**Kick-off: robot arm for the public transport workshops**

A purchasing group of public transport operators is tendering robot arms for its overhaul workshops. Fitters there lift brake parts and housings between roller tables and washing machines all day, and the operators want that lifting done by machine. We will bid with a six-axis industrial robot arm on its own pedestal, with a two-finger gripper. The control cabinet is a separate project.

- Volume: 150 a year. Works cost: at most €40,000 each, without the cabinet.
- Payload 45 kg at the tool flange, gripper included, with its centre of mass up to 250 mm ahead of the flange and 100 mm to the side. Reach 2 m from the first axis to the wrist centre.
- Speed: at least 130°/s on axes 1 to 3 and 220°/s on axes 4 to 6.
- Range: at least ±160° round the pedestal, and ±240° on axes 4 and 6 with the tool connected.
- Tool flange to ISO 9409-1-100-6-M8. The robot must change tools by itself.
- The gripper takes webs up to 28 mm thick on parts up to 12 kg. Parts up to 30 kg hang in the workshops' carriers. These have a 10 mm web with a Ø12 cross pin that stands out 9 mm on each side.
- The roller tables are 850 mm high and pass close by. The turning shoulder must stay above them.
- The floors take M20 anchors, at no more than 20 kN of pull each.
- Total mass with pedestal: at most 700 kg, for the workshops' lifting gear.
- Supply 3 × 400 V. Every axis must hold its load when power fails.
- Oil mist and brake dust: drives, plugs and gear rooms to IP54.
- Arms get knocked. The operators' own fitters must be able to change a damaged wrist within a shift, and the cables without opening a gearbox.

The designer's answer:

## What the joints must hold

I split 2 m into 150 mm from axis 1 to axis 2, 850 mm of upper arm, and a forearm of 1,000 mm that lies 130 mm above axis 3: 150 + 850 + √(1000² + 130²) = 2,008 mm. The flange is 150 mm beyond the wrist centre.

I estimate 60 kg for the upper arm, 80 kg for the forearm and 35 kg for the wrist. Stretched out level:

- Axis 2: 9.81 × (60 × 0.4 + 80 × 0.95 + 35 × 1.8 + 45 × 2.25) ≈ 2,590 Nm
- Axis 3: 9.81 × (80 × 0.1 + 35 × 0.95 + 45 × 1.4) ≈ 1,020 Nm
- Axis 5: 45 × 9.81 × √(0.4² + 0.1²) = 182 Nm, about 200 with the swinging body

## Where the motors go

| Choice | Option | Result |
|---|---|---|
| Axis 2 | balancer | not needed: a 3,100 Nm reducer holds 2,590 |
| | **direct reducer** | taken |
| Wrist motors | in the wrist | three of 5 kg move 1.27 m forward and add 187 Nm; axis 3 then needs 1,210 of its 1,200 |
| | **behind the elbow** | taken; they partly balance the forearm |
| Wrist reducers | behind the elbow too | 560 Nm in the Ø14 inner shaft gives 1,040 MPa |
| | **in the wrist** | taken; the shaft carries 560 / (81 × 0.8) = 8.6 Nm |

Three nested shafts therefore run through the forearm. The innermost sees 58 MPa in the Ø9.1 neck behind its spline. A bronze bush steadies it about halfway.

## Drives, axis by axis

Motors and reducers are bought. Each motor has a spring-applied brake. Motor torque × ratio × 0.8 must cover the rating.

| Axis | Needs, Nm | Rated / peak, Nm | Motor × ratio | Reducer, Nm | Speed |
|---|---|---|---|---|---|
| 1 | inertia only | 2,550 / 7,000 | 30 Nm × 107 | 3,100 | 170°/s |
| 2 | 2,590 | 3,100 / 7,800 | 30 × 171 | 3,100 | 150°/s |
| 3 | 1,020 | 1,200 / 3,000 | 10 × 161 | 1,200 | 165°/s |
| 4 | 200 | 260 / 600 | 3.6 × 92 | 300 | 265°/s |
| 5 | 200 | 225 / 560 | 3.6 × 89 | 245 | 250°/s |
| 6 | 44 | 150 / 380 | 3.6 × 67 | 245 | 340°/s |

Axis 3 is closest to the motors' 4,500 rpm: 27.5 × 161 = 4,430 rpm. On axis 2, the brake holds 40 × 171 = 6,840 Nm.

The reducers' main bearings carry the joints; axis 5 has a further ball bearing on its far side. Reducer 2's case is held by 16 M12 on Ø304 in cast aluminium. With 40 kN left in each screw and a friction of 0.1, it slips at 16 × 40,000 × 0.1 × 0.152 = 9,700 Nm, above the 7,800 peak.

## Links that are light and still affordable

Milling the upper arm from solid would start from a billet of about 130 kg, and could not leave a closed box. Welded steel at half the wall would weigh 7.85 / 2.7 × 0.5 = 1.45 times as much. At 150 a year, patterns for sand casting pay, so base, carousel, upper arm, forearm, wrist housing and swing body are A356 castings. They are aged to T6 and milled only at their seats.

The upper arm stands beside the forearm, so the load also twists it. That calls for a closed section. At 250 × 110 mm with 10 mm walls, its modulus is about 420 cm³ before chamfers, and even the full 7,800 Nm would bend it to only 19 MPa.

## Pedestal, tables and anchors

The lowest piece of the turning shoulder is a stop dog, 185 mm above the pedestal's top. An 802 mm pedestal puts it at 987 mm, 137 mm over the tables.

At axis 2's peak with the loaded arm stretched upright, the torque and the arm's inertia force at 1.38 m height add up to about 15 kNm at the floor. Four anchors on Ø480 would pull 31 kN each. Eight pull 15 / (4 × 0.24) = 15.6 kN. They sit inside the shell, behind four hatches. An empty or folded arm can pull harder, so the controller must cap the torques of axes 1 to 3 together to hold the floor moment under 20 × 4 × 0.24 = 19.2 kNm, which may slow some moves. The drive data don't include this cap yet. Brake stops escape that cap, so their pull still has to be worked out before release.

## A wrist that swings ±123°

Reducer 5 slides in sideways between the cheeks, so it can have neither spigot nor dowel. A cap centres it afterwards, and a diamond-coated shim carries the torque: 6 screws × 18 kN × 0.5 × 0.039 m = 2,100 Nm, against a peak of 560. The spur gears of both trains run in the far cheek under one cover. Shims set the mitre gears.

## Cables and the tool's hose

The trunk cable hangs in a loop in the pedestal and rises through hollow reducer 1. It loops behind the carousel, runs inside the upper arm, loops behind the elbow and ends in a distributor. The tool's cable runs in a corrugated hose on the forearm. Axes 4 and 6 draw up to 570 mm of it; a spring reel pays out 585.

## Grip

A brake stop at full reach loads the part with an estimated 2.8 g. With 600 N of grip and a friction of 0.7, two pads hold 840 N. A 12 kg part asks 330 N. That friction is for dry webs; under oil mist it can fall below 330 / (2 × 600) = 0.28, and the part slides out. Before release the gripper's force must therefore be chosen from the friction measured on oily webs; a stronger gripper would take mass from the payload. The model doesn't have that change yet: it still has the gripper with 600 N. The arm's full payload less the tool is 37.8 kg and asks about 1.04 kN, so each finger also has a socket that shuts round the carrier's pin. A bought changer with a ball lock sits between plate and gripper.

## Pieces

| Pieces | Material | Process |
|---|---|---|
| Six links | A356 | sand cast, seats milled |
| Floor ring, pedestal top | S235 | flame-cut, drilled |
| Pedestal shell | S235 | laser-cut, rolled, welded |
| Hatches | DC01 | laser-cut, rolled |
| Cable tongue | PA12 | powder printed |
| Collar, adapters, pilot cap | 6061-T6 | turned |
| Crush sleeves | 6061-T4 | turned |
| Connector box, tool plate, mount, fingers, rail posts | 6061-T6 | milled |
| Motor plate, wrist cover | 6061-T6 | laser-cut, seats bored |
| Arm and belly covers | 5052-H32 | laser-cut |
| Spur gears | 16MnCr5 | hobbed, case-hardened, round bores ground |
| Shafts, cartridges | C45 | turned; shafts splined or keyed, and ground |
| Rings under the output screws | C45 | laser-cut |
| Tool flange | 42CrMo4 | turned |
| Spacer ring | 304 | turned |

Casting asks for draft, blends and even walls. The steel rings spread the output screws' load over the aluminium.

## Assembly and service

1. Weld the pedestal, then drill its top.
2. Build carousel, reducer 1 and base as one unit, and bolt it on.
3. Fit motor 1, reducer 2 and motor 2, then the upper arm.
4. Build the wrist on the bench. Plug it onto the forearm's splines and fix it with twelve M5 screws.
5. Fit the forearm, harness, covers, hose and tool.

The wrist comes off the same way. Clamps, grommets and hoses are split, so the harness can be changed with the gearboxes closed.

## Check against the brief

| Target | Verdict |
|---|---|
| 45 kg with offset | met on estimated link masses; closest on axis 5, at about 90% of its rating |
| 2 m reach | met: 2,008 mm |
| Speeds | met: at least 150 and 250°/s |
| Ranges | axis 1 met: ±180°; axes 4 and 6 are set to ±270°, or ±240° on both when they turn the same way, but not shown with the tool connected: the hose has only 585 − 570 = 15 mm to spare and must be tried through these ranges, and past 100° of axis 5 axis 6 is restricted |
| ISO flange, self-changing tool | flange met; tool changing missed so far: the stand that holds and locates the waiting tools is still to be designed, and the model doesn't have it |
| 28 mm webs, 12 kg | opening met: 33 mm; grip to be tested on dry webs, and missed on oily ones until the gripper's force is chosen |
| 30 kg in carriers | to be tested |
| Above 850 mm tables | met: 987 mm |
| Anchor pull 20 kN | missed so far: 15.6 kN with the loaded arm stretched upright, and the controller's cap, once set, is to hold all driven moves under 20 kN, but the pull of brake stops is still to be worked out |
| 700 kg | not shown: 600 kg is an estimate; pedestal 187, reducers 155 and motors 86 leave 272 kg for all else, whose masses must be summed before release; to be weighed |
| 400 V, holding without power | met: 400 V motors; the brakes hold 6,840 Nm on axis 2, 15 × 161 = 2,415 on axis 3 and at least 6 × 67 = 402 on axes 4 to 6, all above the needs |
| IP54 | to be tested; the base is open to the pedestal |
| Wrist within a shift | to be tested |
| Cables, gearboxes closed | met |
| €40,000 | not costed; bought parts, castings and labour must be priced before we bid; served by castings, laser-cut covers, and bought motors and reducers |

Trade-offs I accept:

- The controller must hold the sum of axes 4 and 6 within ±480°. Past 100° of axis 5 it must also keep the tool plate's arm turned away from the wrist.
- Axis 2's crush sleeves absorb 24 kN × 18 mm = 430 J, enough for about 35°/s. Faster overruns rely on the controller's safe limits, which the cabinet project must supply and prove. The folding force needs a crush test, and a folded sleeve is replaced.
- Without its friction shim, the axis 5 joint would slip at about 420 Nm, below its peak, so the work instructions must include a check that it is fitted.
- Reducers 5 and 6 are sealed for life and can't be regreased.

design.py (build123d, millimetres) builds the pieces and their assembly, and ends with product, the parts list, where each made piece names the folder of its shop programs. Its other words: bodies: what moves as one, the first standing still; joins: how the copies of a body hold; joints: a tree, each at 0 in the pose drawn; stops: copies that meet at the end of a range; couples: gears, screws, belts and cables; cables: drawn only; order: each copy with the way it comes from, and how far; show: about six seconds of the product at work; stands: false if it is held, hung or bolted down; mounted: what a wall, door or bench holds; yearly: how many are made in a year; spec: the ratings, loads, sizes and flows of such a product; drives: what moves each axis; tools: tool points with their payload. Part 1 of 5:

FILE: design.py
"""Six-axis industrial robot arm, 2 m reach and 45 kg payload, on a pedestal, with dress pack and gripper."""

import math
from collections import namedtuple
from functools import cache, partial

from build123d import *


PEDESTAL_H, BASE_H, SHOULDER_H, SHOULDER_OUT = 802, 183, 285, 150
UPPER_ARM, ELBOW_UP, FOREARM, FLANGE_OUT = 850, 130, 1000, 150
ARM_LEAN, FOREARM_DIP, TOOL_LEAN = 30, 24, 8
DRAFT, BLEND, EDGE_BLEND = math.tan(math.radians(1.2)), 6, 4  # of the castings
SEAT, TIGHT, SLIP = 0.01, 0.03, 0.04  # interference of a bearing on its shaft (k5) and in aluminium, of a small drawn cup (N7), or of a pin or sleeve that its fit alone holds; play of what slips in or is bonded

# ---- Screws: pitch, clearance hole, counterbore, head diameter, key
Thread = namedtuple("Thread", "pitch clear sink head key")
M = {4: Thread(0.7, 4.5, 8, 7, 3), 5: Thread(0.8, 5.5, 10, 8.5, 4), 6: Thread(1, 6.6, 11, 10, 5), 8: Thread(1.25, 9, 14, 13, 6),
     10: Thread(1.5, 11, 18, 16, 8), 12: Thread(1.75, 13.5, 20, 18, 10), 16: Thread(2, 17.5, 33, 24, 14)}
SINK = 2.25  # a countersunk head, in diameters of its screw
Bolts = namedtuple("Bolts", "size pcd angles")
Key = namedtuple("Key", "name form w h length sunk")  # DIN 6885: form A is round-ended, form B square-ended; sunk: depth in the shaft
SHAFT_KEY, WHEEL_KEY, MITRE_KEY = (Key(name, "B", 4, 4, length, 2.5) for name, length in (("Shaft key", 8), ("Wheel key", 12), ("Mitre key", 12)))
KEY_ROOM = 0.3  # over a key, in the hub
Dowel = namedtuple("Dowel", "d length sunk")
SWORD_LAND, SWORD_NOSE, SWORD_TIGHT = 1, (0.7, 2), 0.02  # a sword pin clocks a piece beside its spigot or round dowel: the width of its lands, its tapered nose, and its shank's interference (r6)
# Involute splines, named by the bearing bore that passes over them: module, play on the flanks, and the neck in which the hob runs out
SPLINE_M, SPLINE_PLAY, RUN_OUT = 0.6, 0.02, 7.5
QUENCH_PLAY = 0.08  # on the flanks of a hub that is hardened after broaching; retaining compound fills it
Ring = namedtuple("Ring", "name groove other t")  # a flat-wire snap ring: the diameter of its groove, its other diameter, and its thickness
SW25, SW40, SB32, RING_ROOM = Ring("SW 25", 24, 27, 1.2), Ring("SW 40", 38.5, 43, 1.5), Ring("SB 32", 33.2, 30.2, 1.2), 0.1
Port = namedtuple("Port", "place wall size pitch", defaults=[12, 1.5])  # a way for grease; its thread is that of a screw plug DIN 908 M12 x 1.5
SPOT_D, PLUG_L, PLUG_HEAD = 22, 10.5, (17, 4.5)  # the seat of a plug on a cast face; the plug's thread and head, with its sealing ring
# Mastering: a setting gauge spans two reamed holes or studs, one on each side of a joint, and the encoder is set there
ZERO_D, ZERO_DEPTH, ZERO_HEAD = 6, 6, (16, 5)


def spaced(count, first=0):
    return tuple(first + 360 * k / count for k in range(count))


# ---- Pedestal
PED_D, PED_WALL, PED_TURN, PED_TOP_T, PED_HOLE = 570, 8, -6, 24.5, 380
RING_D, RING_T, RING_CHAMFER = 690, 40, 14
HATCHES, HATCH_SPAN, HATCH_H, HATCH_T, HATCH_CORNER = spaced(4, PED_TURN), 60, 77, 3, 28
ANCHOR_D, ANCHOR_PCD, ANCHORS = 22, 480, [a + side for a in HATCHES for side in (-14, 14)]  # two M20 anchors behind each hatch
FLOOR_DOWELS = Bolts(7, ANCHOR_PCD, HATCHES)  # pilot holes for dowelling on site
HATCH_SCREW_ANGLE, HATCH_SCREW_UP = 27, 28
OPENING_SPAN, OPENING_UP, OPENING_H = 44, 12, 50
TONGUE_W, TONGUE_R, TONGUE_ROOT_H, TONGUE_TIP_H, TONGUE_WALL = 280, 435, 58, 32, 5
TONGUE_SCREWS, TONGUE_SEAT, TONGUE_BUSH, WASHER_T = [(294, 100), (294, -100)], 6, 9, 1.6

# ---- Base
FOOT_T, CONE_Z, CONE_R, TOP_Z, TOP_R, SEAT_R, BASE_ROOF = 20, 39, 281, 173, 215, 180, 150
Pocket = namedtuple("Pocket", "back back_half front front_half")
WIDE, BOLTED, NARROW = Pocket(208, 72, 256, 131), Pocket(210, 46, 268, 91), Pocket(212, 18, 275, 58)
POCKETS = [(0, NARROW), (39, BOLTED), (90, WIDE), (141, BOLTED), (180, NARROW), (219, BOLTED), (270, WIDE), (321, BOLTED)]
POCKET_FLOOR, BOLT_SEAT, BASE_WALL = 66, 35, 13
FOOT_BOLTS = Bolts(16, 490, tuple(a + side for a, pocket in POCKETS if pocket is BOLTED for side in (-7, 7)))
FOOT_WASHER, BASE_RING, BASE_RING_Z = (17, 30, 3), (268, 212), 152  # what spreads the load of the foot bolts, and of the screws of reducer 1
# A round pin and a sword pin locate the foot: their shank, their pilot with its tapered nose, and the width of the sword's lands
FOOT_PINS, PIN_SHANK, PIN_PILOT, PIN_NOSE, PIN_LAND = Bolts(16, 490, (0, 180)), (12, 18), 14, (1.6, 6), 3
POCKET_RISE, POCKET_LEAN, POCKET_SCREW_UP = 140, 7, 53  # the draft of a pocket's back wall; the screw in that of the front one
SLEEVE_D, SLEEVE_STOCK, SLEEVE_BORE, SLEEVE_L, SLEEVE_LANDS = 80, 82, 72, 247, (27, 20)
# x, y and diameter of the trunk, and of the power and feedback leads of motors 1 and 2: in the sleeve, and in the box's window
SLEEVE_WAYS = [(16, -2, 26), (-2, 22, 12), (-18, 12, 9), (0, -22, 12), (-16, -16, 9)]
BOX_WAYS, EARTH_WAY = [(0, -10, 26), (17, 2, 12), (6, 16, 9), (-17, 2, 12), (-6, 16, 9)], (-18, 16)
INSERT_T, INSERT_SQUEEZE, LOOP_DEPTH = 12, 0.8, 480
CLAMP_GRIP, CLAMP_FLANGE_T, DECK_SCREWS = 24, 6, [(32, -46), (32, 46)]  # of the cable clamp on the carousel's deck
# The connector box stands off the base on a neck, between the foot bolts and outside them
BOX_ANGLE, BOX_SEAT, BOX_UP, BOX_W, BOX_H, BOX_DEPTH, BOX_WALL = 90, 216, 116, 330, 124, 96, 8
NECK_SIZE, BOX_WINDOW, BASE_WINDOW, BOX_PLATE_T = (96, 88, 78), 60, 64, 6
BOX_SCREWS = [(x, y) for x in (-36, 36) for y in (-30, 30)]
BOX_PLATE_SCREWS = [(x, y) for x in (-158, -78, 0, 78, 158) for y in (-57, 57)]
# Bulkhead housings of size 16B
CONNECTORS, CONNECTOR_CUT, CONNECTOR_FLANGE, CONNECTOR_BACK = (-117, -39, 39, 117), (35, 86), (43, 113), 14
CONNECTOR_SCREWS = [(x, y) for x in (-16, 16) for y in (-51.5, 51.5)]
# A cell that limits axis 1 screws its stop blocks to the ledge over any rib, where the dog on the carousel meets them
LIMIT_HOLES = Bolts(10, 398, tuple(half + side * rib + pair for half in (0, 180) for rib in (16, 61) for side in (-1, 1) for pair in (-4, 4)))
DOG_ANGLE, DOG_SIZE, DOG_GRIP = 226.5, (38, 43.8, 71), 45
R1_NOTCH, R1_DRAIN = (188, 44, 12), (228, 25)  # inner radius, width and corner; angle, and how far under the carousel
ZERO1_ANGLE, ZERO1_RADII, ZERO1_NOTCH = 254, (201, 235), (30, 24, 10)

# ---- Reducers: seat at z = 0, body below it, output above it; sized after catalogue units of these ratings
Reducer = namedtuple("Reducer", "name flange_d flange_t nose_d nose pilot body out race section hub spigot case_bolts sunk out_bolts kg")
R1 = Reducer("hollow cycloidal reducer 3100 Nm, ratio 35.6", 444, 64, 364, 102, 340, 8, 110, 310, 12, 120, 130, Bolts(12, 410, spaced(16, -1.5)), 27, Bolts(12, 240, spaced(18)), 78)
R2 = Reducer("cycloidal reducer 3100 Nm, ratio 171", 325, 18, 280, 26, 276, 87, 34, 244, 10, 50, 110, Bolts(12, 304, spaced(16, 11.25)), 0, Bolts(12, 192, spaced(18)), 44)
R3 = Reducer("cycloidal reducer 1200 Nm, ratio 161", 246, 16, 202, 26, 200, 62, 34, 176, 8, 40, 80, Bolts(10, 224, spaced(12, 15)), 0, Bolts(10, 128, spaced(12)), 18)
R4 = Reducer("hollow cycloidal reducer 300 Nm, ratio 59", 172, 10, 150, 14, 148, 62, 16, 132, 6, 54, 76, Bolts(5, 162, spaced(12, 15)), 0, Bolts(6, 96, spaced(12)), 7.5)
R5 = Reducer("cycloidal reducer 245 Nm, ratio 81, sealed and filled for life", 136, 14, 134, 15, 104, 29, 16, 99, 4.5, 34, 0, Bolts(5, 122, spaced(12, 15)), 7, Bolts(8, 78, tuple(a + side for a in spaced(3) for side in (-19, 19))), 3.6)
R6 = R5._replace(name="cycloidal reducer 245 Nm, ratio 61, sealed and filled for life")
RATIOS = {1: 35.6, 2: 171, 3: 161, 4: 59, 5: 81, 6: 61}
OUT_PIN, R3_SEAL = Dowel(10, 24, 12), (40, 52, 7)  # the sword pin in the outputs of reducers 1, 2 and 3; the seal on the input of 3
FRICTION_SHIM = (60, 89, 0.15)  # on reducer 5's output, which slides in from the side and can take no dowel; with a friction of 0.5 it holds 2100 N m
# Reducers 1, 2 and 4 are open to the grease room behind them. New grease crosses the discs and both main bearings of 2 and 4,
# and pushes the old out at a plug in the rim of the case: its angle, thread and pitch
OPEN_BACKED, GREASE_OUTLETS = (R1, R2, R4), {R2: (45, 12, 1.5), R4: (90, 6, 1)}

# ---- Servo motors: flange at z = 0, shaft above it; pilots, bolt circles and shafts are catalogue sizes
Motor = namedtuple("Motor", "name size length pilot bolts flange_t shaft shaft_l key_w key_up centre plugs sockets kg")  # centre: the thread in the shaft's end, DIN 332 DS
LARGE = Motor("servo motor 400 V 30 Nm 4500 rpm 24 A, with 24 V brake 40 Nm, absolute encoder and FKM shaft seal", 180, 318, 114.3, Bolts(12, 200, spaced(4, 45)), 16, 35, 79, 10, 3, (12, 28), (43, 26), (165, 245), 30)
MEDIUM = Motor("servo motor 400 V 10 Nm 4500 rpm 9 A, with 24 V brake 15 Nm, absolute encoder and FKM shaft seal", 118, 290, 110, Bolts(8, 130, spaced(4, 45)), 12, 24, 50, 8, 3, (8, 19), (26, 26), (240, 240), 11)
SMALL = Motor("servo motor 400 V 3.6 Nm 4500 rpm 3.5 A, with 24 V brake 6 Nm, absolute encoder and FKM shaft seal", 92, 220, 80, Bolts(6, 100, spaced(4, 45)), 10, 16, 40, 5, 2, (5, 13), (26, 26), (170, 170), 5)
MOTOR_PILOT_H, MOTOR_SHOULDER, SOCKET_L, PLUG_THREAD_L, PLUG_PITCH = 3, 4, 40, 10, {12: 1, 23: 1, 40: 1.5}
MOTOR_SEAL_H, COVER_SCREW_AT, RATING_PLATE = 7, (0.41, 0.17), (32, 44, 0.5)  # the shaft seal's section; the rear cover's screws, in widths of the motor
END_WASHERS = {5: (20, 3), 12: (45, 8)}  # diameter and thickness, by the size of the draw bolt

# ---- Spur gears: module, teeth, face width, bore, hub diameter and length, keyway width and depth, how far the bore is under size,
# and whether the bore is the spline of that size
Gear = namedtuple("Gear", "module teeth width bore hub_d hub_l key_w key_up tight splined", defaults=[0, 0, 0, 0, 0, False])
GEARS = {
    "Axis 1 wheel": Gear(2.5, 90, 24, 100), "Axis 1 pinion": Gear(2.5, 30, 28, 35, 51, 50, 10, 3.3),
    "Axis 4 wheel": Gear(1.5, 78, 12, 40, 50, 8, splined=True), "Axis 4 pinion": Gear(1.5, 50, 14, 16, 28, 42, 5, 2.3, -SLIP),
    "Axis 5 wheel": Gear(1.5, 44, 10, 12, 22, 5, 4, 1.8, -SLIP), "Axis 5 pinion": Gear(1.5, 40, 22, 16, 28, 15, 5, 2.3, -SLIP),
    "Axis 6 wheel": Gear(1.5, 44, 10, 25, splined=True), "Axis 6 pinion": Gear(1.5, 40, 12, 16, 28, 25, 5, 2.3, -SLIP),
    "Shaft gear": Gear(2, 32, 10, 12, key_w=4, key_up=1.8, tight=0.01), "Spindle gear": Gear(2, 32, 10, 25, 34, 5, splined=True), "Idler gear": Gear(2, 38, 10, 28, tight=0.015)}
# What each gear's teeth are thinned by. The spur gears run as hobbed and hardened, so a pair has 0.08 to 0.1 of its module as play,
# which takes up the growth in the quench and the play of the pilots
BACKLASH, MITRE_BACKLASH, IDLER_LIP, IDLER_LIP_D = {1.5: 0.075, 2: 0.08, 2.5: 0.125}, 0.025, 2, 25
Mitre = namedtuple("Mitre", "module teeth face bore front back hub_d key")  # front and back from the apex; without a key the bore is splined
LARGE_MITRE, SMALL_MITRE = Mitre(2, 28, 9, 30, 22, 43, 38, None), Mitre(1.5, 24, 8, 12, 13, 27, 22, MITRE_KEY)
SHIM_T = 0.5  # under each cartridge and behind each small mitre gear; it is chosen to set the mesh


def centres(a, b):
    return GEARS[a].module * (GEARS[a].teeth + GEARS[b].teeth) / 2


# ---- Carousel: axis 1 is its z, its underside is z = 0
TUB_R, TUB_LEAN, NOSE_X, NOSE_R, DECK_Z, TUB_WALL, TUB_FLOOR = 247, 0.04, -295, 39, 110, 14, 30
DRUM_R, DISH_R, BRACE_T, BRACE_END, TUB_FAR, LEDGE_Z = 169, 145, 18, -104, 128, 45
GUARD_Y, GUARD_T, LEDGE_HOLDER = -100, 10, (105, 170)
REDUCER_Y, REDUCER_LAND = 132, 30  # seat of reducers 2 and 3
CASE_THREAD = {R2: 26, R3: 22}  # how deep those seats are tapped for the case screws
WINDOWS = [[(-30, 160, 6), (38, 120, 8), (16, 238, 7)], [(52, 268, 5), (87, 120, 7), (138, 201, 6)], [(138, 123, 6), (182, 121, 6), (163, 166, 5)]]
WINDOW_BLEND = 3
PAD_AT, PAD_ZS, PAD_R = [(-33, -254), (103, -238)], (21, 59), 16
MOTOR1_X, MOTOR1_Z, MOTOR1_PAD_R = centres("Axis 1 wheel", "Axis 1 pinion"), 122, 86
WHEEL1_Z, WHEEL1_BOLTS, SLEEVE_SEAL = 42, Bolts(8, 124, spaced(6)), (80, 100, 10)
DISH_HOLE_D, DISH_HOLE_Y, DISH_HOLE_DIP = 48, -72, 32
CAROUSEL_PLUG, CAROUSEL_PLUG_Y, GREASE_WAY_Y = (-250, 158), -79, (-66, -42)
LEVEL_PLUG = (-80, 70)  # in the far wall, just over the wheel
CAROUSEL_NIPPLES, ZERO2_LEAN, ZERO2_Y, ZERO2_R = Bolts(6, 468, (226, 273)), 33, 34, 185
# The arm's lean, and how much further its buffers are. Each sits in a crush sleeve, which bears the loaded arm's weight of 12 kN and folds
# at about 24 kN: 430 J in 18 mm. At 35 degrees a second, arm, payload, rotor and gravity bring 265 J; the sleeve is then renewed.
# Block and lugs bear the drive's peak. From higher speeds the safe limits brake the arm before it gets there
SHOULDER_RANGE, OVERRUN, BUFFER_R, BUFFER_Y, BUFFER_D, BUFFER_H = (-60, 125), 2, 183, 150, 35, 10
CRUSH_D, CRUSH_BORE, CRUSH_L, CRUSH_FLOOR, BUFFER_SPIGOT = 30, 26, 40, 5, 6
LUG, LUG_YS, LUG_TOP, LUG_CLEAR = [(4, 150, 4), (54, 126, 4), (56, 168, 4), (25, 192, 4), (4, 197, 4)], (70, 120), 167, 340  # from the buffer's seat, and from axis 2
MOTOR2_Y, ADAPTER2_D, ADAPTER2_LIP, ADAPTER2_BOLTS, ADAPTER2_GRIP = -40, 285, 6, Bolts(6, 260, spaced(12, 15)), 45
ADAPTER2_PLUGS = Bolts(12, 204, (90, 270))

# ---- Upper arm: z along it from axis 2, y along the axes
HUB_R, HEAD_R, ARM_BACK, ARM_CHAMFER, ARM_WALL = 178, 120, 118, 24, 10
ARM_SEAT_Y, ARM_NEAR, ARM_FAR, ARM_COVER_Y, HUB_FLOOR = REDUCER_Y + R2.out, 170, 280, 283, 24  # far side
ARM_PANEL, ARM_PANEL_DEPTH = [(-92, 250, 20), (44, 250, 20), (44, 690, 20), (-62, 690, 20)], 3
Hub = namedtuple("Hub", "z reducer boss opening cover_d cover_bolts ring")  # ring: the steel ring under the screws' heads
HUBS = [Hub(0, R2, 250, 230, 280, Bolts(5, 256, spaced(8)), (220, 164)), Hub(UPPER_ARM, R3, 176, 152, 186, Bolts(5, 170, spaced(6)), (148, 106))]
COVER_T, LOAD_RING_T, GROMMET_D, GROMMET_WAYS = 3, 6, 66, [(0, -3, 26), (20, 0, 4), (-20, 0, 4)]
STOP_AT, STOP_SIZE, STOP_SCREWS = (-32, 195), (28, 54, 50), (-14, 14)
STOP_POCKET, STOP_PAD, STOP_PAD_Y, STOP_SINK = 16, (58, 78), 208, 13  # the block stands in a pocket, where the wall is thicker
SENSOR_AT, SENSOR_SIZE, TIE_AT = (0, 220), (26, 26, 20), (6, 672)
WIRE_HOLE, WIRE_HOLE_D = (-25, 738), 11

# ---- Forearm: axis 3 is its y, the wrist lies toward -x
FRONT_X, REAR_X, FORE_TOP, FORE_CHAMFER, FORE_WALL, FRONT_D = -520, 151, 208, 49, 11, 160
# x, half width, underside, width and height of the lower chamfer
FORE_ROWS = [(FRONT_X, 81, 49, 48, 48), (-430, 83, 44, 46, 46), (-272, 90, -36, 46, 44), (-50, 99, -119, 34, 30), (60, 100, -40, 46, 70), (REAR_X, 100, -22, 48, 88)]
ELBOW_R, ELBOW_NEAR, EAR_Y = 131, -104, 112
EAR = [(30, 126, 42), (200, 92, 20), (200, 171, 20), (118, 110, 78)]
RECESS, RECESS_Y, RECESS_SLOPE = [(-338, 68, 22), (-100, -52, 26), (-100, 88, 26)], -62, 18
LEAD_HOLE, LEAD_HOLE_D, LEAD_APART, BUNG_T, BUNG_FAR, RECESS_SCREW = (-222, 66), 56, 14, 11, 91, (-285, 50)
SCALLOP = (-240, 30, 25)  # in the recess's lower slope
MOTOR3_Y, ADAPTER3_D, ADAPTER3_T, ADAPTER3_BOLTS = -75, 224, 16, Bolts(8, 204, spaced(8, 22.5))
PIPES, PIPE_D, PIPE_HEAD, PIPE_HEAD_L, PIPE_THREAD_L = Bolts(6, 188, (262, 82)), 8, 24, 15, 8  # grease goes to reducer 3 and back through two pipes
NIPPLES, NIPPLE_SEAT, NIPPLE_L, MARK_AT = [(-286, 125), (-468, 127)], (-88, -80), 16, (-492, ELBOW_UP)
NIPPLE_PLATE_R, NIPPLE_PLATE_T = 13, 2
BELLY_AT, BELLY_SIZE, BELLY_HOLE, BELLY_SCREWS = -348, (140, 70), (92, 36), [(x, y) for x in (-61, 61) for y in (-26, 26)]
TOP_SEAT, LIFT_AT = 206, (-208, -24)
BULKHEAD_X, BULKHEAD_T, TUBE_SEAT_X, TUBE_BEARING, TUBE_SEAL = 98, 14, 96, (40, 62, 12), (45, 55, 7)
SEAL_SLEEVE, SEAL_LEAD, TUBE_SEAL_DEPTH, TUBE_BOSS = (40, 45, 17), (1.25, 3), 23, 27  # the hard sleeve under each of that tube's seals, and its lead-in
RETAINER_D, RETAINER_BORE, RETAINER_T, RETAINER_BOLTS = 84, 56, 4, Bolts(4, 72, spaced(4, 45))
ZERO3_Y = 116
PLATE_T = 12
PLATE_HALF = [(52, -22), (100, 66), (EAR_Y, 72), (EAR_Y, 190), (52, FORE_TOP)]
PLATE_SCREWS = [(side * y, z) for side in (-1, 1) for y, z in ((28, 199), (60, 186), (86, 72), (58, 26))]
PLATE_PIN, PLATE_PINS, PLATE_PLUGS = Dowel(6, 16, 9), [(-73, 49), (73, 49)], [(0, 184), (0, 91)]
BEARING_CAP, BEARING_CAP_ROOM, BEARING_CAP_SCREWS = (32, 52, 7), (24, 4), (-20, 20)
WRIST_MOTORS = {4: (0, ELBOW_UP - centres("Axis 4 wheel", "Axis 4 pinion")), 5: (-centres("Axis 5 wheel", "Axis 5 pinion"), ELBOW_UP), 6: (centres("Axis 6 wheel", "Axis 6 pinion"), ELBOW_UP)}
WHEEL_X = {4: 104, 5: 138, 6: 123}  # front faces of the rear wheels
DISTRIBUTOR_AT, DISTRIBUTOR_SIZE, DISTRIBUTOR_SCREWS, HOSE_SOCKET, OUTLET_DEPTH = (95, 158), (100, 58, 55), (-40, 24), 14, 4

# ---- Collar and wrist: the wrist centre is the origin, the elbow lies toward +x
COLLAR_L, COLLAR_D, COLLAR_NECK, COLLAR_WEB, COLLAR_FLANGE_T, COLLAR_PILOT, COLLAR_BORE = 172, 156, 120, 38, 12, 110, 96
COLLAR_BOLTS, COLLAR_SEAM = Bolts(6, 134, spaced(12)), (134, 135.5, 154.5)  # the seam: from, to, and the diameter at its root
COLLAR_WALL, COLLAR_FITTINGS, FITTING_L, COLLAR_PLUG_L = 10, Bolts(6, 76, (320, 220)), 12, 8  # the back of reducer 4's grease room
WRIST_D, WRIST_L, NOSE_RADIUS, SPACER_T, SPACER_D = 144, 221, 68, 10, 147
CHEEK_NEAR, THROAT_NEAR, THROAT_FAR, GEAR_FLOOR, CHEEK_FAR, WRIST_COVER_T = -100, -78, 71, 81, 113, 12  # far cheek
CROSS_X, PITCH_LIMIT, CHAMBER_R = 2 * centres("Shaft gear", "Idler gear"), 123, 36
GEAR_CASE, GEAR_RIM, GEAR_LEVELS = [(0, 0, NOSE_RADIUS), (CROSS_X, 0, 62)], 17, (89, 101)
COVER_SCREWS = [(-59, 0), (CROSS_X + 53, 0), *((x, side * z) for x, z in ((-10, 58), (70, 56), (150, 52)) for side in (-1, 1))]
COVER_PIN, COVER_PINS, COVER_PLUGS = Dowel(4, 16, 8), [(30, 56), (110, -53)], [(105, -30), (35, 30)]
WRIST_PLUG_YS, WRIST_PLUG_Z, SWING_PLUG_YS, SWING_PLUG_Z = (-40, 40), 65, (-8, 24), 62
ZERO4_AT, ZERO5_HOLES, SWING_ZERO_AT = (208, -70, 0), Bolts(ZERO_D, 114, tuple(range(150, 301, 30))), (0, -65, -83)
WRIST_BOLTS, ADAPTER4_GRIP, ADAPTER4_BORE = Bolts(6, 116, spaced(12, 15)), 25, 50
ADAPTER4_L = FOREARM + FRONT_X - COLLAR_L - R4.out - WRIST_L - SPACER_T
CAP_D, CAP_T, CHEEK_SINK, CHEEK_SINK_D = 40, 4, 12, 18
CHEEK_WASHER = (8.4, 17, 3)
TAG_AT, TAG, TAG_T, TAG_SCREWS = (65, 0), [(0, -22, 14), (10, 0, 14), (0, 22, 14), (-8, 0, 14)], 2, (-24, 24)
TAG_HOLES, TAG_HOLE_D, RIM_NOTCH, RIM_NOTCHES = (-15, -5, 5, 15), 3, (10, 20, 3), spaced(12)
CARTRIDGE_Z, CARTRIDGE_STEP, CARTRIDGE_END, CARTRIDGE_PILOT, CARTRIDGE_FLANGE = LARGE_MITRE.back, 60, 87, 62, 84
CARTRIDGE_BOLTS = Bolts(4, 72, spaced(4, 45))
NOSE_BEARING, SPINDLE_BEARING, SPINDLE_BEARING_Z, INNER_BEARING, INNER_BEARING_Z = (30, 47, 9), (25, 37, 7), 74, (12, 21, 5), 67
SHAFT_BEARING, STEADY_BEARING, SWING_BEARING, SWING_SEAL = (12, 28, 8), (25, 32, 4), (60, 78, 10), (62, 78, 7)
# The steady bush rides between two collars on the shaft of axis 5. Two O-rings (bore and cord; root and width of their grooves) grip the drawn bore round it
STEADY_BUSH, BUSH_FLOAT, BUSH_COLLAR, BUSH_O_RING, BUSH_GROOVE, BUSH_GROOVE_ZS = (14, 17.6, 14), 0.2, (17, 5), (16, 1), (16.4, 1.4), (3.5, 10.5)
SHAFT5_STOCK, TUBE6_MOUTH = 15, (19.6, 2.5)  # the O-rings go in over this lead-in
SHAFT_NEEDLES, TUBE_NEEDLES, TUBE_NEEDLES_TIGHT, THRUST_WASHER, SPACER_RING, SWING_FLOAT = (15, 21, 12), (25, 32, 14), 0.045, (16, 26, 1.5), (12, 15, 2), 0.5
SHAFT_STOCK, CORE_STOCK, SPINDLE_STOCK, TUBE6_STOCK, TUBE6_BORE, TUBE4_STOCK, TUBE4_BORE, TUBE4_SEAT = 14, 16, 32, 26, 18, 44, 30, 36
SPLINE_SLEEVES, PLUG_IN = {25: (32, 30), 12: (16, 35)}, 13  # diameter and length by spline, and how far the long shafts enter them
SWING_NEAR, SWING_FAR, SWING_L, SWING_ROOM = THROAT_NEAR + FRICTION_SHIM[2] + R5.out, 69, 117, 42
# Tool flange to ISO 9409-1-100-6-M8
FLANGE_D, FLANGE_RECESS, FLANGE_RECESS_H, FLANGE_BOLTS, FLANGE_PIN, FLANGE_PIN_D = 125, 63, 6, Bolts(8, 100, spaced(6)), Bolts(8, 100, (30,)), 8
FLANGE_T, FLANGE_SINK = FLANGE_OUT - SWING_L - R6.out, 9

# ---- Dress pack, in the forearm's frame
RAIL_D, RAIL_WALL, RAIL_Z, RAIL_ENDS, POST_XS, POST_SIZE, POST_SCREW_Y = 30, 3, 243, (-423, 48), (-253, 34), (30, 64, 60), 24
CLAMP_X, CLAMP_SIZE, CLAMP_DROP, CLAMP_RAIL_DEPTH = -432, (64, 44, 64), 21, 23
ROD_AT, ROD_ENDS, CLAMP_SCREWS = (-12, 10), (-265, 30), [(4, -11), (4, 11)]
STRIP_ENDS, STRIP_W, STRIP_T, HOLDER_XS, REEL_X = (-600, -246), 36, 8, (-568, -278), 118
HOSE_D, HOSE_ROOT, HOSE_WALL, HOSE_PITCH, HOLDER_UP, HOLDER_SCREW, HOLDER_FOOT, RISER_H = 48, 42, 1, 15, 40, 23, 8, 25
STRIP_Z = RAIL_Z - CLAMP_DROP + CLAMP_SIZE[2]
HOSE_Z = STRIP_Z + STRIP_T + HOLDER_UP
# The hose slides in two guides. Behind them it turns back through a ring that a spring reel pulls, and is clamped on the far side.
# The ring goes forward to the rear guide and so pays out 585; axes 4 and 6 take 570 when both are at the same end
GUIDE_BORE, HOSE_TURN_X, FAR_HOLDER, FAR_PAD, REEL_AT, REEL_SIZE = 51, 90, (-445, 94, 138), (68, 34), (32, 30, 19), (34, 28)
FAR_Y, HOSE_RING_SIZE, CORD_D = FAR_HOLDER[1] + HOLDER_UP, (60, 22), 2
TRUNK_D, TRUNK_BEND, HOSE_BEND, TOOL_BEND = 26, 85, 65, 54
POWER_D, FEEDBACK_D, LEAD_D, EARTH_D, WIRE_D, GREASE_LINE_D = 12, 9, 8, 4, 3, 4
# The corners of the corrugated hoses: along the forearm, behind the carousel, and behind the elbow
FOREARM_HOSE = [(FAR_HOLDER[0] - 20, FAR_Y, FAR_HOLDER[2]), (-215, FAR_Y, FAR_HOLDER[2]), (HOSE_TURN_X, FAR_Y, 266), (HOSE_TURN_X, 0, 298), (-230, 0, HOSE_Z), (-660, 0, HOSE_Z), (-930, 0, 300)]
SHOULDER_HOSE = [(215, LEDGE_HOLDER[1], 268), (370, LEDGE_HOLDER[1], 268), (508, LEDGE_HOLDER[1], 132), (395, LEDGE_HOLDER[1], 38), (190, LEDGE_HOLDER[1], LEDGE_Z + HOLDER_UP), (85, LEDGE_HOLDER[1], LEDGE_Z + HOLDER_UP)]
ELBOW_HOSE = [(130, 397, -62), (325, 340, -155), (375, 335, 185), (270, 139, 158), (131, 139, 158)]

# ---- Tool: the flange's face is z = 0
TOOL_PLATE_D, TOOL_PLATE_T, TOOL_ARM, TOOL_ARM_W, TOOL_HOLDER_X = 175, 14, 158, 56, -126
CHANGER_D, CHANGER_HALF, CHANGER_BOLTS, CHANGER_SINK = 92, 25, Bolts(8, 72, spaced(6)), 8.5
CHANGER_PILOT, CHANGER_PIN, CHANGER_LUGS, TOOL_DOWEL = (40, 3), Bolts(6, 72, (90,)), Bolts(8, 72, (90, 270)), Dowel(6, 16, 8)
MOUNT_SIZE, MOUNT_STEP, MOUNT_SEAT, MOUNT_SCREWS = (132, 84, 32), 14, 11.5, [(x, y) for x in (-54, 54) for y in (-29, 29)]
TOOL_PIN, MOUNT_PINS = Dowel(FLANGE_PIN_D, 16, 8), [(-54, 0), (54, 0)]
GRIPPER_SIZE, JAW_SIZE, STROKE = (136, 84, 70), (64, 48, 22), 16
FINGER_SIZE, FINGER_BLADE, FINGER_FOOT, FINGER_SCREWS = (52, 48, 74), 22, 16, [(x, y) for x in (12, 40) for y in (-17.5, 17.5)]
FINGER_RIM, FINGER_PANEL_DEPTH = 6, 2
# A brake stop at full reach loads the part with 2.8 g. With a friction of 0.7 the pads hold 840 N, twice what that asks of 15 kg.
# A heavier part, or its carrier, has a cross pin of 12, round which the fingers' sockets shut: they bear the 1035 N of the full payload
FINGER_SOCKET_D, FINGER_SOCKET_DEPTH, FINGER_SOCKET_Z = 13, 11, 26
FINGER_PAD, PAD_PLATE_T, PAD_PROUD, PAD_Z = (2, 16, 32), 3, 1, 54  # rubber, vulcanised on a steel plate that is screwed into a closed pocket
MODULE_SIZE, MODULE_SCREWS, TOOL_PLUG_D = (44, 56, 44), (-20, 20), 15
TOOL_HOSE_Z, CUFF_XS, CUFF_WALL = -TOOL_PLATE_T - HOLDER_UP, (-140, -100), 3  # the hose ends in a cuff, which the clip grips; it is free from there on
TOOL_HOSE = [(-188, 0, 40), (-204, 0, TOOL_HOSE_Z)]

# ---- Earth: a ring terminal on a toothed washer under a screw of its own, on bare metal
TERMINAL_T, TERMINAL_L, TERMINAL_UP, WASHER_EARTH_T = 1, 18, 2.8, 1.6
BASE_EARTH_AT, STRAP_R, STRAP_ANGLES, EARTH_SPOT = (75, 142), 274, (76, 52), (14, 1.5)  # under the base's roof; the strap from its foot to the pedestal; their milled seats

# ---- Frames
TO_X, FROM_X, TO_Y, FROM_Y, DOWN = Rot(0, 90, 0), Rot(0, -90, 0), Rot(-90, 0, 0), Rot(90, 0, 0), Rot(180, 0, 0)
BASE = Pos(0, 0, PEDESTAL_H)
CAROUSEL = BASE * Pos(0, 0, BASE_H + R1.out)
AXIS2 = Pos(-SHOULDER_OUT, 0, SHOULDER_H)
ARM = CAROUSEL * AXIS2 * Rot(0, -ARM_LEAN, 0)
FORE = ARM * Pos(0, 0, UPPER_ARM) * Rot(0, ARM_LEAN - FOREARM_DIP, 0)
WRIST = FORE * Pos(-FOREARM, 0, ELBOW_UP)
HAND = WRIST * Rot(0, FOREARM_DIP - TOOL_LEAN, 0)
TOOL = HAND * Pos(0, 0, -FLANGE_OUT)


# ======== Ways of drawing


def spin(angle):
    return Rot(0, 0, angle)


def polar(r, angle):
    return r * math.cos(math.radians(angle)), r * math.sin(math.radians(angle))


def circle_of(bolts, frame=Pos(), z=0):
    """The places of a circle of bolts, at height z of a frame."""
    return [frame * Pos(*polar(bolts.pcd / 2, a), z) for a in bolts.angles]


def out_pin(reducer, frame=Pos(), z=0):
    """The sword pin's place, between the first two screws of a reducer's output."""
    return frame * Pos(*polar(reducer.out_bolts.pcd / 2, reducer.out_bolts.angles[1] / 2), z)


def broken(profile):
    """A profile of (r, z) or (r, z, chamfer), with its chamfers worked out."""
    points = []
    for before, here, after in zip([profile[-1], *profile], profile, [*profile[1:], profile[0]]):
        if len(here) == 2:
            points.append(here)
        else:
            points += [tuple(here[k] + here[2] * (other[k] - here[k]) / math.dist(here[:2], other[:2]) for k in (0, 1)) for other in (before, after)]
    return points


def turned(profile, frame=Pos()):
    """A profile revolved about the z of a frame."""
    with BuildPart() as part:
        with BuildSketch(Plane.XZ):
            Polygon(*broken(profile), align=None)
        revolve(axis=Axis.Z)
    return frame * part.part


def rod(d, z0, z1, frame=Pos(), bore=0):
    return turned([(bore / 2, z0), (d / 2, z0), (d / 2, z1), (bore / 2, z1)], frame)


def block(x0, x1, y0, y1, z0, z1):
    return Solid.make_box(x1 - x0, y1 - y0, z1 - z0, Plane((x0, y0, z0)))


def belt(circles, inset=0):
    """The outline that runs anticlockwise round circles (u, v, radius); a negative radius is a hollow."""
    circles = [(u, v, r - inset) for u, v, r in circles]
    if len(circles) == 1:
        return Face(Wire.make_circle(circles[0][2], Plane((*circles[0][:2], 0))))
    pairs = list(zip(circles, [*circles[1:], circles[0]]))
    normals = [math.atan2(b[1] - a[1], b[0] - a[0]) - math.acos((a[2] - b[2]) / math.dist(a[:2], b[:2])) for a, b in pairs]
    on = lambda c, angle: (c[0] + c[2] * math.cos(angle), c[1] + c[2] * math.sin(angle))
    edges = []
    for k, (a, b) in enumerate(pairs):
        turn = (normals[k] - normals[k - 1]) % math.tau - (math.tau if a[2] < 0 else 0)
        edges += [Edge.make_three_point_arc(*(on(a, normals[k - 1] + turn * t) for t in (0, 0.5, 1))), Edge.make_line(on(a, normals[k]), on(b, normals[k]))]
    return Face(Wire(edges))


def rounded(w, h, r, u=0, v=0):
    """The corner circles of a rounded rectangle."""
    return [(u + a * (w / 2 - r), v + b * (h / 2 - r), r) for a, b in ((-1, -1), (1, -1), (1, 1), (-1, 1))]


def lofted(faces):
    with BuildPart() as part:
        loft(faces, ruled=True)
    return part.part


def along_z(circles, levels):
    """An outline in x and y, lofted through (z, inset) levels."""
    return lofted([Pos(0, 0, z) * belt(circles, inset) for z, inset in levels])


def along_y(circles, levels):
    """An outline in x and z, lofted through (y, inset) levels."""
    return lofted([Pos(0, y, 0) * FROM_Y * belt(circles, inset) for y, inset in levels])


def drafted(circles, y0, y1):
    """An outline in x and z that is widest at the parting y = 0."""
    return along_y(circles, [(y, abs(y) * DRAFT) for y in ([y0, 0, y1] if y0 < 0 < y1 else [y0, y1])])


def creases(shape, where=lambda edge: True):
    """The edges at which two faces meet at more than 25 degrees."""
    sides = {}
    for face in shape.faces():
        for edge in face.edges():
            sides.setdefault(edge, []).append(face)
    return [edge for edge, faces in sides.items() if len(faces) == 2 and where(edge) and faces[0].normal_at(edge @ 0.5).get_angle(faces[1].normal_at(edge @ 0.5)) > 25]


def blended(shape, radius, where=lambda edge: True):
    return shape.solid().fillet(radius, creases(shape, where))


def cut(*tools):
    add(list(tools), mode=Mode.SUBTRACT)


def holes(places, d, depth, above=0, lead=0):
    """Plain holes from each place down its z, with a lead-in chamfer."""
    tool = turned([(0, above), (d / 2 + lead, above), *([(d / 2 + lead, 0)] if above and lead else []), *([(d / 2, -lead)] if lead else []), (d / 2, -depth), (0, -depth)])
    cut(*(place * tool for place in places))


def tapped(places, size, depth, through=False):
    """Threads at their major diameter; a blind one ends in its tap drill's hole."""
    core, end = (size - M[size].pitch) / 2, depth + math.ceil(2 * M[size].pitch)
    tool = rod(size, -depth, 0) if through else turned([(0, 0), (size / 2, 0), (size / 2, -depth), (core, -depth), (core, -end), (0, -end)])
    cut(*(place * tool for place in places))


def reamed(places, d, depth):
    """Blind holes for dowels; the drill goes 1 deeper than the reamer."""
    holes(places, d, depth)
    holes(places, d - 0.3, depth + 1)


def sunk(places, size, seat, depth):
    """Counterbored clearance holes: the head bears at seat below each place."""
    tool = turned([(0, 0), (M[size].sink / 2, 0), (M[size].sink / 2, -seat), (M[size].clear / 2, -seat), (M[size].clear / 2, -depth), (0, -depth)])
    cut(*(place * tool for place in places))


def countersunk(places, size, depth):
    """For ISO 10642 screws."""
    holes(places, M[size].clear, depth, lead=(SINK * size - M[size].clear) / 2)


def port_thread(port):
    return min(port.wall, port.size + 2)


def drill_ports(ports):
    """Each thread, and its core hole on through a thicker wall."""
    for port in ports:
        holes([port.place], port.size, port_thread(port))
        holes([port.place], port.size - port.pitch, port.wall)


def half_tooth(module, teeth, r, thinned):
    """Half the angle that an involute tooth takes up at radius r."""
    base = module * teeth / 2 * math.cos(math.radians(20))
    involute = lambda angle: math.tan(angle) - angle
    return (math.pi / 2 - thinned / module) / teeth + involute(math.radians(20)) - involute(math.acos(min(base / r, 1)))


def spline_tip(size):
    return size - 0.2


def spline_root(size):
    return spline_tip(size) - 4.5 * SPLINE_M


def spline_bore(size):
    return size - 2


def spline_teeth(size):
    """How many they are, and their profile shift."""
    teeth, rest = divmod(spline_tip(size) / SPLINE_M - 2, 1)
    return round(teeth), rest / 2


def spline_name(size):
    return f"{size} x {spline_teeth(size)[0]} teeth, module {SPLINE_M}"


def spline_flanks(size, play, stock=0):
    """Three points on each flank of a splined shaft, or of a hub with that play, anticlockwise; a tooth of the shaft points to +x."""
    teeth, shift = spline_teeth(size)
    thickened = 2 * shift * SPLINE_M * math.tan(math.radians(20)) + play
    inner, outer = spline_bore(size) / 2 - stock if play else spline_root(size) / 2, size / 2
    flank = [(r, math.degrees(half_tooth(SPLINE_M, teeth, r, -thickened))) for r in (inner, (inner + outer) / 2, outer)]
    return [[polar(r, tooth + side * a) for r, a in flank[::-side]] for tooth in spaced(teeth) for side in (-1, 1)]


def spline_outline(size, play=0):
    flanks = spline_flanks(size, play)
    return Wire([edge for flank, following in zip(flanks, [*flanks[1:], flanks[0]]) for edge in (Edge.make_three_point_arc(*flank), Edge.make_line(flank[-1], following[0]))])


def spline_hole(size, z0, z1, play=SPLINE_PLAY):
    extrude(Pos(0, 0, z0) * Face(spline_outline(size, play)), z1 - z0, dir=(0, 0, 1), mode=Mode.SUBTRACT)


def keyway(bore, width, up, z0, z1):
    cut(block(0, bore / 2 + up, -width / 2, width / 2, z0, z1))


def hub_depth(key):
    return key.h - key.sunk + KEY_ROOM


def seat_length(key):
    """A key's seat has round ends, between which a square-ended key lies."""
    return key.length + key.w * (key.form == "B")


def key_seat(d, key, z):
    with BuildPart() as seat:
        with BuildSketch(Plane(origin=(d / 2 - key.sunk, 0, z), x_dir=(0, 0, 1), z_dir=(1, 0, 0))):
            SlotOverall(seat_length(key), key.w)
        extrude(amount=key.h)
    cut(seat.part)


def flat_piece(circles, thickness, drilled=()):
    """A plate of that outline with (x, y, diameter) holes."""
    with BuildPart() as part:
        extrude(belt(circles), thickness, dir=(0, 0, 1))
        if drilled:
            cut(*(rod(d, 0, thickness, Pos(x, y)) for x, y, d in drilled))
    return part.part


def sector(r0, r1, z0, z1, span, middle=0):
    with BuildPart() as part:
        with BuildSketch(Plane.XZ):
            Polygon((r0, z0), (r1, z0), (r1, z1), (r0, z1), align=None)
        revolve(axis=Axis.Z, revolution_arc=span)
    return spin(middle - span / 2) * part.part


# ======== Pedestal

SHELL_H = PEDESTAL_H - PED_TOP_T - RING_T
PEDESTAL_EARTH = spin(STRAP_ANGLES[1]) * Pos(PED_D / 2, 0, PED_TOP_T / 2) * TO_X * spin(90)


def hatch_screws(r, angles=HATCHES):
    return [spin(a + side * HATCH_SCREW_ANGLE) * Pos(r, 0, HATCH_SCREW_UP) * TO_X for a in angles for side in (-1, 1)]


def make_floor_ring():
    with BuildPart() as part:
        add(turned([(PED_HOLE / 2, 0), (RING_D / 2, 0), (RING_D / 2, RING_T, RING_CHAMFER), (PED_HOLE / 2, RING_T)]))
        holes([Pos(*polar(ANCHOR_PCD / 2, a), RING_T) for a in ANCHORS], ANCHOR_D, RING_T)
        holes(circle_of(FLOOR_DOWELS, z=RING_T), FLOOR_DOWELS.size, RING_T)
        tapped([spin(PED_TURN) * Pos(x, y, RING_T) for x, y in TONGUE_SCREWS], 6, 13)
    return part.part


def make_pedestal_shell():
    with BuildPart() as part:
        add(rod(PED_D, 0, SHELL_H, bore=PED_D - 2 * PED_WALL))
        cut(*(sector(PED_D / 4, PED_D, OPENING_UP, OPENING_UP + OPENING_H, OPENING_SPAN, a) for a in HATCHES))
        tapped(hatch_screws(PED_D / 2), 5, 2 * PED_WALL, through=True)
    return part.part

def make_pedestal_top():
    with BuildPart() as part:
        add(rod(PED_D, 0, PED_TOP_T, bore=PED_HOLE))
        tapped(circle_of(FOOT_BOLTS, z=PED_TOP_T), 16, PED_TOP_T, through=True)
        holes(circle_of(FOOT_PINS, z=PED_TOP_T), PIN_SHANK[0], PED_TOP_T)
        tapped([PEDESTAL_EARTH], 5, 8)
    return part.part


def make_hatch():
    r = PED_D / 2
    corner = math.degrees(HATCH_CORNER / r)
    with BuildPart() as part:
        add(sector(r, r + HATCH_T, 0, HATCH_H, HATCH_SPAN))
        for side in (-1, 1):
            at = spin(side * (HATCH_SPAN - corner) / 2) * Pos(r, 0, HATCH_H - HATCH_CORNER / 2) * Rot(-side * 45, 0, 0)
            cut(at * block(-20, 20, -HATCH_CORNER, HATCH_CORNER, 0, HATCH_CORNER))
        holes(hatch_screws(r + 2 * HATCH_T, [0]), M[5].clear, 3 * HATCH_T)
    return part.part


def make_cable_tongue():
    root, half, w = PED_D / 2 + HATCH_T + 1, TONGUE_W / 2, TONGUE_WALL
    knee = RING_D / 2 - 5
    with BuildPart() as part:
        add(turned([(root, RING_T), (RING_D / 2 - RING_CHAMFER + 1, RING_T), (RING_D / 2 + 1, RING_T - RING_CHAMFER), (RING_D / 2 + 1, 0), (TONGUE_R, 0),
                    (TONGUE_R, TONGUE_TIP_H), (knee, TONGUE_ROOT_H - 3), (root, TONGUE_ROOT_H)]))
        add(block(0, TONGUE_R, -half, half, 0, TONGUE_ROOT_H), mode=Mode.INTERSECT)
        room = turned([(RING_D / 2 + w, -1), (TONGUE_R - w, -1), (TONGUE_R - w, TONGUE_TIP_H - w), (RING_D / 2 + w, TONGUE_ROOT_H - 2 * w)])
        cut(room & block(0, TONGUE_R, w - half, half - w, -1, TONGUE_ROOT_H))
        holes([Pos(x, y, TONGUE_ROOT_H) for x, y in TONGUE_SCREWS], 13, TONGUE_ROOT_H - RING_T - TONGUE_SEAT)
        holes([Pos(x, y, TONGUE_ROOT_H) for x, y in TONGUE_SCREWS], TONGUE_BUSH + 0.4, TONGUE_ROOT_H)
    return part.part


# ======== Base

BOX_NECK = spin(BOX_ANGLE) * Pos(BOX_SEAT, 0, BOX_UP) * TO_X * spin(90)
BOX = BOX_NECK * Pos(0, 0, NECK_SIZE[2])
BOX_EARTH = Pos(-70, 36, BOX_WALL) * spin(180)
BASE_EARTHS = [Pos(*BASE_EARTH_AT, BASE_ROOF + EARTH_SPOT[1]) * DOWN * spin(180), Pos(*polar(STRAP_R, STRAP_ANGLES[0]), FOOT_T + 1 - EARTH_SPOT[1])]
BASE_RING_SEAT = Pos(0, 0, BASE_RING_Z) * DOWN
POCKET_SEAT = spin(180) * Pos(NARROW.back, 0, POCKET_FLOOR) * Rot(0, -math.degrees(math.atan2(POCKET_LEAN, POCKET_RISE)), 0) * Pos(0, 0, POCKET_SCREW_UP) * TO_X
BASE_NOTCH = spin(ZERO1_ANGLE) * Pos(ZERO1_RADII[0] + 6, 0, TOP_Z - ZERO1_NOTCH[2]) * belt(rounded(*ZERO1_NOTCH[:2], 6))
BASE_ZERO = Pos(*polar(ZERO1_RADII[0], ZERO1_ANGLE), TOP_Z - ZERO1_NOTCH[2])


def base_pocket(pocket):
    """The room between two ribs, toward +x: splayed sides and a floor that sheds dirt."""
    rise, reach = POCKET_RISE, 1.5
    front = pocket.back + (pocket.front - pocket.back) * reach
    half = pocket.back_half + (pocket.front_half - pocket.back_half) * reach
    floor = POCKET_FLOOR + (CONE_Z - 2 - POCKET_FLOOR) * reach
    section = lambda u, v, z, lean: Face(Wire.make_polygon([(u, -v, z), (u, v, z), (u - lean, v + 5, z + rise), (u - lean, -v - 5, z + rise)]))
    return blended(lofted([section(pocket.back, pocket.back_half, POCKET_FLOOR, POCKET_LEAN), section(front, half, floor, 0)]), BLEND)


@cache
def base_outside():
    with BuildPart() as part:
        add(turned([(0, 0), (PED_D / 2, 0), (PED_D / 2 - 0.5, FOOT_T), (CONE_R + 1, FOOT_T + 2), (CONE_R, CONE_Z), (TOP_R, TOP_Z), (SEAT_R + 3, TOP_Z), (SEAT_R, BASE_H), (0, BASE_H)]))
        for angle, pocket in POCKETS:
            cut(spin(angle) * base_pocket(pocket))
            if pocket is WIDE:
                cut(spin(angle) * along_z(rounded(80, 300, 5, pocket.front + 40), [(FOOT_T + 1, 0), (POCKET_FLOOR, -1.5)]))
            if pocket is BOLTED:
                cut(spin(angle) * along_z([(232, -36, 8), (290, -72, 8), (290, 72, 8), (232, 36, 8)], [(BOLT_SEAT + 2, 0), (POCKET_FLOOR + 5, -2)]))
        add(spin(BOX_ANGLE) * along_z(rounded(30, NECK_SIZE[0] + 16, 6, BOX_SEAT - 10), [(CONE_Z, 0), (TOP_Z - 6, 3)]))  # the pad for the box's neck
    return part.part


@cache
def base_room():
    """Eight-sided, so that the wall behind each pocket is even"""
    corner_r, corners = 24, []
    for (a, p), (b, q) in zip(POCKETS, [*POCKETS[1:], POCKETS[0]]):
        u, v = p.back - BASE_WALL - corner_r, q.back - BASE_WALL - corner_r
        side = (v - u * math.cos(math.radians(b - a))) / math.sin(math.radians(b - a))
        corners.append((*polar(math.hypot(u, side), a + math.degrees(math.atan2(side, u))), corner_r))
    return blended(along_z(corners, [(-6, -2), (POCKET_FLOOR - 16, 0), (BASE_ROOF, 6)]), 2 * BLEND, lambda edge: edge.center().Z > 0)


def make_base():
    with BuildPart() as part:
        add(base_outside())
        cut(base_room())
        holes([Pos(0, 0, BASE_H)], R1.spigot, 6, lead=1)
        holes([Pos(0, 0, BASE_H - 6)], SLEEVE_D, BASE_H, lead=0.5)
        holes([BASE_RING_SEAT], BASE_RING[0] + 1, 0, above=BASE_RING_Z - BASE_ROOF)
        holes(circle_of(R1.out_bolts, BASE_RING_SEAT), M[12].clear, BASE_H - BASE_RING_Z)
        holes([out_pin(R1, BASE_RING_SEAT)], OUT_PIN.d, BASE_H - BASE_RING_Z)
        sunk(circle_of(FOOT_BOLTS, z=POCKET_FLOOR), 16, POCKET_FLOOR - BOLT_SEAT, POCKET_FLOOR)
        holes(circle_of(FOOT_PINS, z=POCKET_FLOOR), 24, POCKET_FLOOR - BOLT_SEAT)
        holes(circle_of(FOOT_PINS, DOWN), FOOT_PINS.size, BOLT_SEAT, lead=1)
        holes(BASE_EARTHS, EARTH_SPOT[0], 0, above=EARTH_SPOT[1])
        tapped(BASE_EARTHS, 5, 8)
        tapped([POCKET_SEAT], 8, 2 * BASE_WALL, through=True)
        cut(BOX_NECK * along_z(rounded(NECK_SIZE[0] + 2, NECK_SIZE[1] + 2, 10), [(0, 0), (NECK_SIZE[2], 0)]))
        holes([BOX_NECK], BASE_WINDOW, 42)
        tapped([BOX_NECK * Pos(x, y) for x, y in BOX_SCREWS], 8, 16)
        tapped(circle_of(LIMIT_HOLES, z=TOP_Z), 10, 15)
        extrude(BASE_NOTCH, ZERO1_NOTCH[2], dir=(0, 0, 1), mode=Mode.SUBTRACT)
        reamed([BASE_ZERO], ZERO_D, ZERO_DEPTH)
    return part.part


def make_load_ring(reducer, ring):
    """Spreads the preload of a reducer's output screws over the casting"""
    bolts = reducer.out_bolts
    return flat_piece([(0, 0, ring[0] / 2)], LOAD_RING_T, [(0, 0, ring[1]), *((*polar(bolts.pcd / 2, a), M[bolts.size].clear) for a in bolts.angles)])


def make_base_ring():
    return make_load_ring(R1, BASE_RING)


SLEEVE = [(SLEEVE_BORE / 2, 0, 1), ((SLEEVE_D - SLIP) / 2, 0, 1), ((SLEEVE_D - SLIP) / 2, SLEEVE_LANDS[0]), (SLEEVE_STOCK / 2, SLEEVE_LANDS[0]),
          (SLEEVE_STOCK / 2, SLEEVE_L - SLEEVE_LANDS[1]), (SLEEVE_D / 2, SLEEVE_L - SLEEVE_LANDS[1]), (SLEEVE_D / 2, SLEEVE_L, 1), (SLEEVE_BORE / 2, SLEEVE_L, 1)]


def make_cable_sleeve():
    return turned(SLEEVE)


def make_box_neck():
    return flat_piece(rounded(*NECK_SIZE[:2], 10), NECK_SIZE[2], [(0, 0, BASE_WINDOW), *((x, y, M[8].clear) for x, y in BOX_SCREWS)])


BOX_RIM = 10
BOX_ROOM = rounded(BOX_W - 2 * BOX_RIM, BOX_H - 2 * BOX_RIM, 12)


def make_connector_box():
    with BuildPart() as part:
        add(flat_piece(rounded(BOX_W, BOX_H, 6), BOX_DEPTH))
        extrude(Pos(0, 0, BOX_WALL) * belt(BOX_ROOM), BOX_DEPTH, dir=(0, 0, 1), mode=Mode.SUBTRACT)
        holes([Pos(0, 0, BOX_WALL)], BOX_WINDOW, BOX_WALL)
        holes([Pos(x, y, BOX_WALL) for x, y in BOX_SCREWS], M[8].clear, BOX_WALL)
        tapped([Pos(x, y, BOX_DEPTH) for x, y in BOX_PLATE_SCREWS], 5, 12)
        tapped([BOX_EARTH], 5, BOX_WALL, through=True)
    return part.part


def make_connector_plate():
    with BuildPart() as part:
        add(flat_piece(rounded(BOX_W, BOX_H, 6), BOX_PLATE_T, [(x, y, M[5].clear) for x, y in BOX_PLATE_SCREWS]))
        for across in CONNECTORS:
            extrude(belt(rounded(*CONNECTOR_CUT, 3, across)), BOX_PLATE_T, dir=(0, 0, 1), mode=Mode.SUBTRACT)
            tapped([Pos(across + x, y, BOX_PLATE_T) for x, y in CONNECTOR_SCREWS], 4, BOX_PLATE_T, through=True)
    return part.part


DOG_OUT = R1_NOTCH[0] + 0.1 + DOG_SIZE[0] / 2 - R1.case_bolts.pcd / 2


def make_stop_dog():
    """Fills a notch of reducer 1, whose sides take its load; the notch's screw is its z."""
    with BuildPart() as part:
        add(flat_piece(rounded(*DOG_SIZE[:2], R1_NOTCH[2], DOG_OUT), DOG_SIZE[2]))
        sunk([Pos(0, 0, DOG_SIZE[2])], 12, DOG_SIZE[2] - DOG_GRIP, DOG_SIZE[2])
    return part.part


# ======== Carousel

TUB_PLAN = [(0, 0, TUB_R), (NOSE_X, 0, NOSE_R)]
DRUM = (-SHOULDER_OUT, SHOULDER_H, DRUM_R)
NECK = [(-190, 18, 12), (-70, 18, 12), (-18, 120, -40), DRUM, (-345, 95, -100)]
BRACE = [(-60, 60, 20), (225, 60, 20), (185, 128, 38), (-122, 279, 162)]
GUARD = [(-40, 100, 6), (206, 100, 6), (196, 178, 10), (134, 242, 10), (-40, 246, 6)]
SEAT2 = AXIS2 * Pos(0, REDUCER_Y, 0) * TO_Y
# The seats of the rear and the front buffer; each z points at the stop block, and lies square to the arm at its end
BUFFER_SEATS = [AXIS2 * Rot(0, -lean + side * OVERRUN, 0) * Pos(STOP_AT[0] + side * (STOP_SIZE[0] / 2 + BUFFER_H + CRUSH_L), BUFFER_Y, BUFFER_R) * Rot(0, -side * 90, 0) for lean, side in zip(SHOULDER_RANGE, (1, -1))]
CAROUSEL_EARTH = Pos(70, 215, LEDGE_Z) * spin(180)
# The gear room of axis 1 is filled with fluid grease through the nipples under its floor, until it comes out at the level plug.
# Half of the room stays air, which breathes through a valve in the neck, at the room's highest point
BREATHER_PORT = Port(Pos(CAROUSEL_PLUG[0], CAROUSEL_PLUG_Y, CAROUSEL_PLUG[1]) * FROM_Y, GREASE_WAY_Y[0] - CAROUSEL_PLUG_Y)
LEVEL_PORT = Port(Pos(LEVEL_PLUG[0], TUB_FAR - 1.5, LEVEL_PLUG[1]) * TO_Y, GUARD_T - 1.5)
FILLING_PORTS = [Port(p * DOWN, TUB_FLOOR, 6, 1) for p in circle_of(CAROUSEL_NIPPLES)]
CAROUSEL_PORTS = [BREATHER_PORT, LEVEL_PORT, *FILLING_PORTS]
CAROUSEL_ZEROS = [Pos(*polar(ZERO1_RADII[1], ZERO1_ANGLE)) * DOWN, AXIS2 * Rot(0, -ZERO2_LEAN, 0) * Pos(0, ZERO2_Y, DRUM_R - 0.5)]
DISH_HOLE = AXIS2 * Pos(0, DISH_HOLE_Y, 0) * Rot(0, 90 + DISH_HOLE_DIP, 0)


def tub(inset, z0, z1, plan=TUB_PLAN[:1]):
    return along_z(plan, [(z, inset + TUB_LEAN * z) for z in (z0, z1)])


def on_tub(at):
    return math.hypot(at.X, at.Y) > TUB_R - TUB_LEAN * at.Z - 0.01


def shoulder_bounds(inset):
    """The slanted near side, which runs on round the tub; the far side is square."""
    return tub(inset, -10, 480, TUB_PLAN) + block(NOSE_X - NOSE_R - 10, -60, 0, TUB_R, -10, 480)


def stop_lug(seat, side, y):
    """Backs a buffer, and keeps clear of the flange of reducer 2"""
    with BuildPart() as part:
        add(seat * Rot(0, side * 90, 0) * Pos(0, -BUFFER_Y, -BUFFER_R) * along_y([(side * x, z, r) for x, z, r in LUG][::side], [(y, 0), (LUG_TOP, 0)]))
        cut(rod(LUG_CLEAR, TUB_FAR - REDUCER_Y - 1, LUG_TOP, SEAT2))
    return part.part


@cache
def carousel_outside():
    with BuildPart() as brace:
        add(drafted(BRACE, -TUB_R - 10, BRACE_END))
        cut(tub(BRACE_T, 0, 480, TUB_PLAN))
    with BuildPart() as part:
        add(drafted(NECK, -TUB_R - 10, TUB_FAR))
        add([brace.part, drafted(GUARD, GUARD_Y - GUARD_T, GUARD_Y)])
        add(shoulder_bounds(0), mode=Mode.INTERSECT)
        add(tub(0, 0, DECK_Z))
        cut(along_y(rounded(700, 200, 10, 0, LEDGE_Z + 100), [(TUB_FAR, 0), (TUB_R + 10, 0)]))
        add(rod(R2.flange_d + 4, -8, 0, SEAT2))
        add([stop_lug(*lug) for lug in zip(BUFFER_SEATS, (1, -1), LUG_YS)])
        add(along_z(rounded(2 * MOTOR1_PAD_R, 2 * MOTOR1_PAD_R, 16, MOTOR1_X), [(DECK_Z - 4, 0), (MOTOR1_Z, 0)]) & tub(0.5, 0, 200))
        for x, y in PAD_AT:
            add(along_y([(x, z, PAD_R) for z in PAD_ZS], [(y, 2), (y + 34, 0)]))
        cut(rod(2 * DISH_R, -TUB_R - 10, REDUCER_Y - REDUCER_LAND, AXIS2 * TO_Y))  # the dish for motor 2
        fillet(creases(part.part, lambda edge: abs(math.dist(((edge @ 0.5).X, (edge @ 0.5).Z), DRUM[:2]) - DISH_R) < 0.01), EDGE_BLEND)
        cut(*(along_y(window, [(-TUB_R - 10, 0), (GUARD_Y - GUARD_T - 2, 0)]) for window in WINDOWS))
        fillet([edge for edge in part.edges(Select.LAST) if all(on_tub(edge @ t) for t in (0, 0.5, 1))], WINDOW_BLEND)
    return part.part
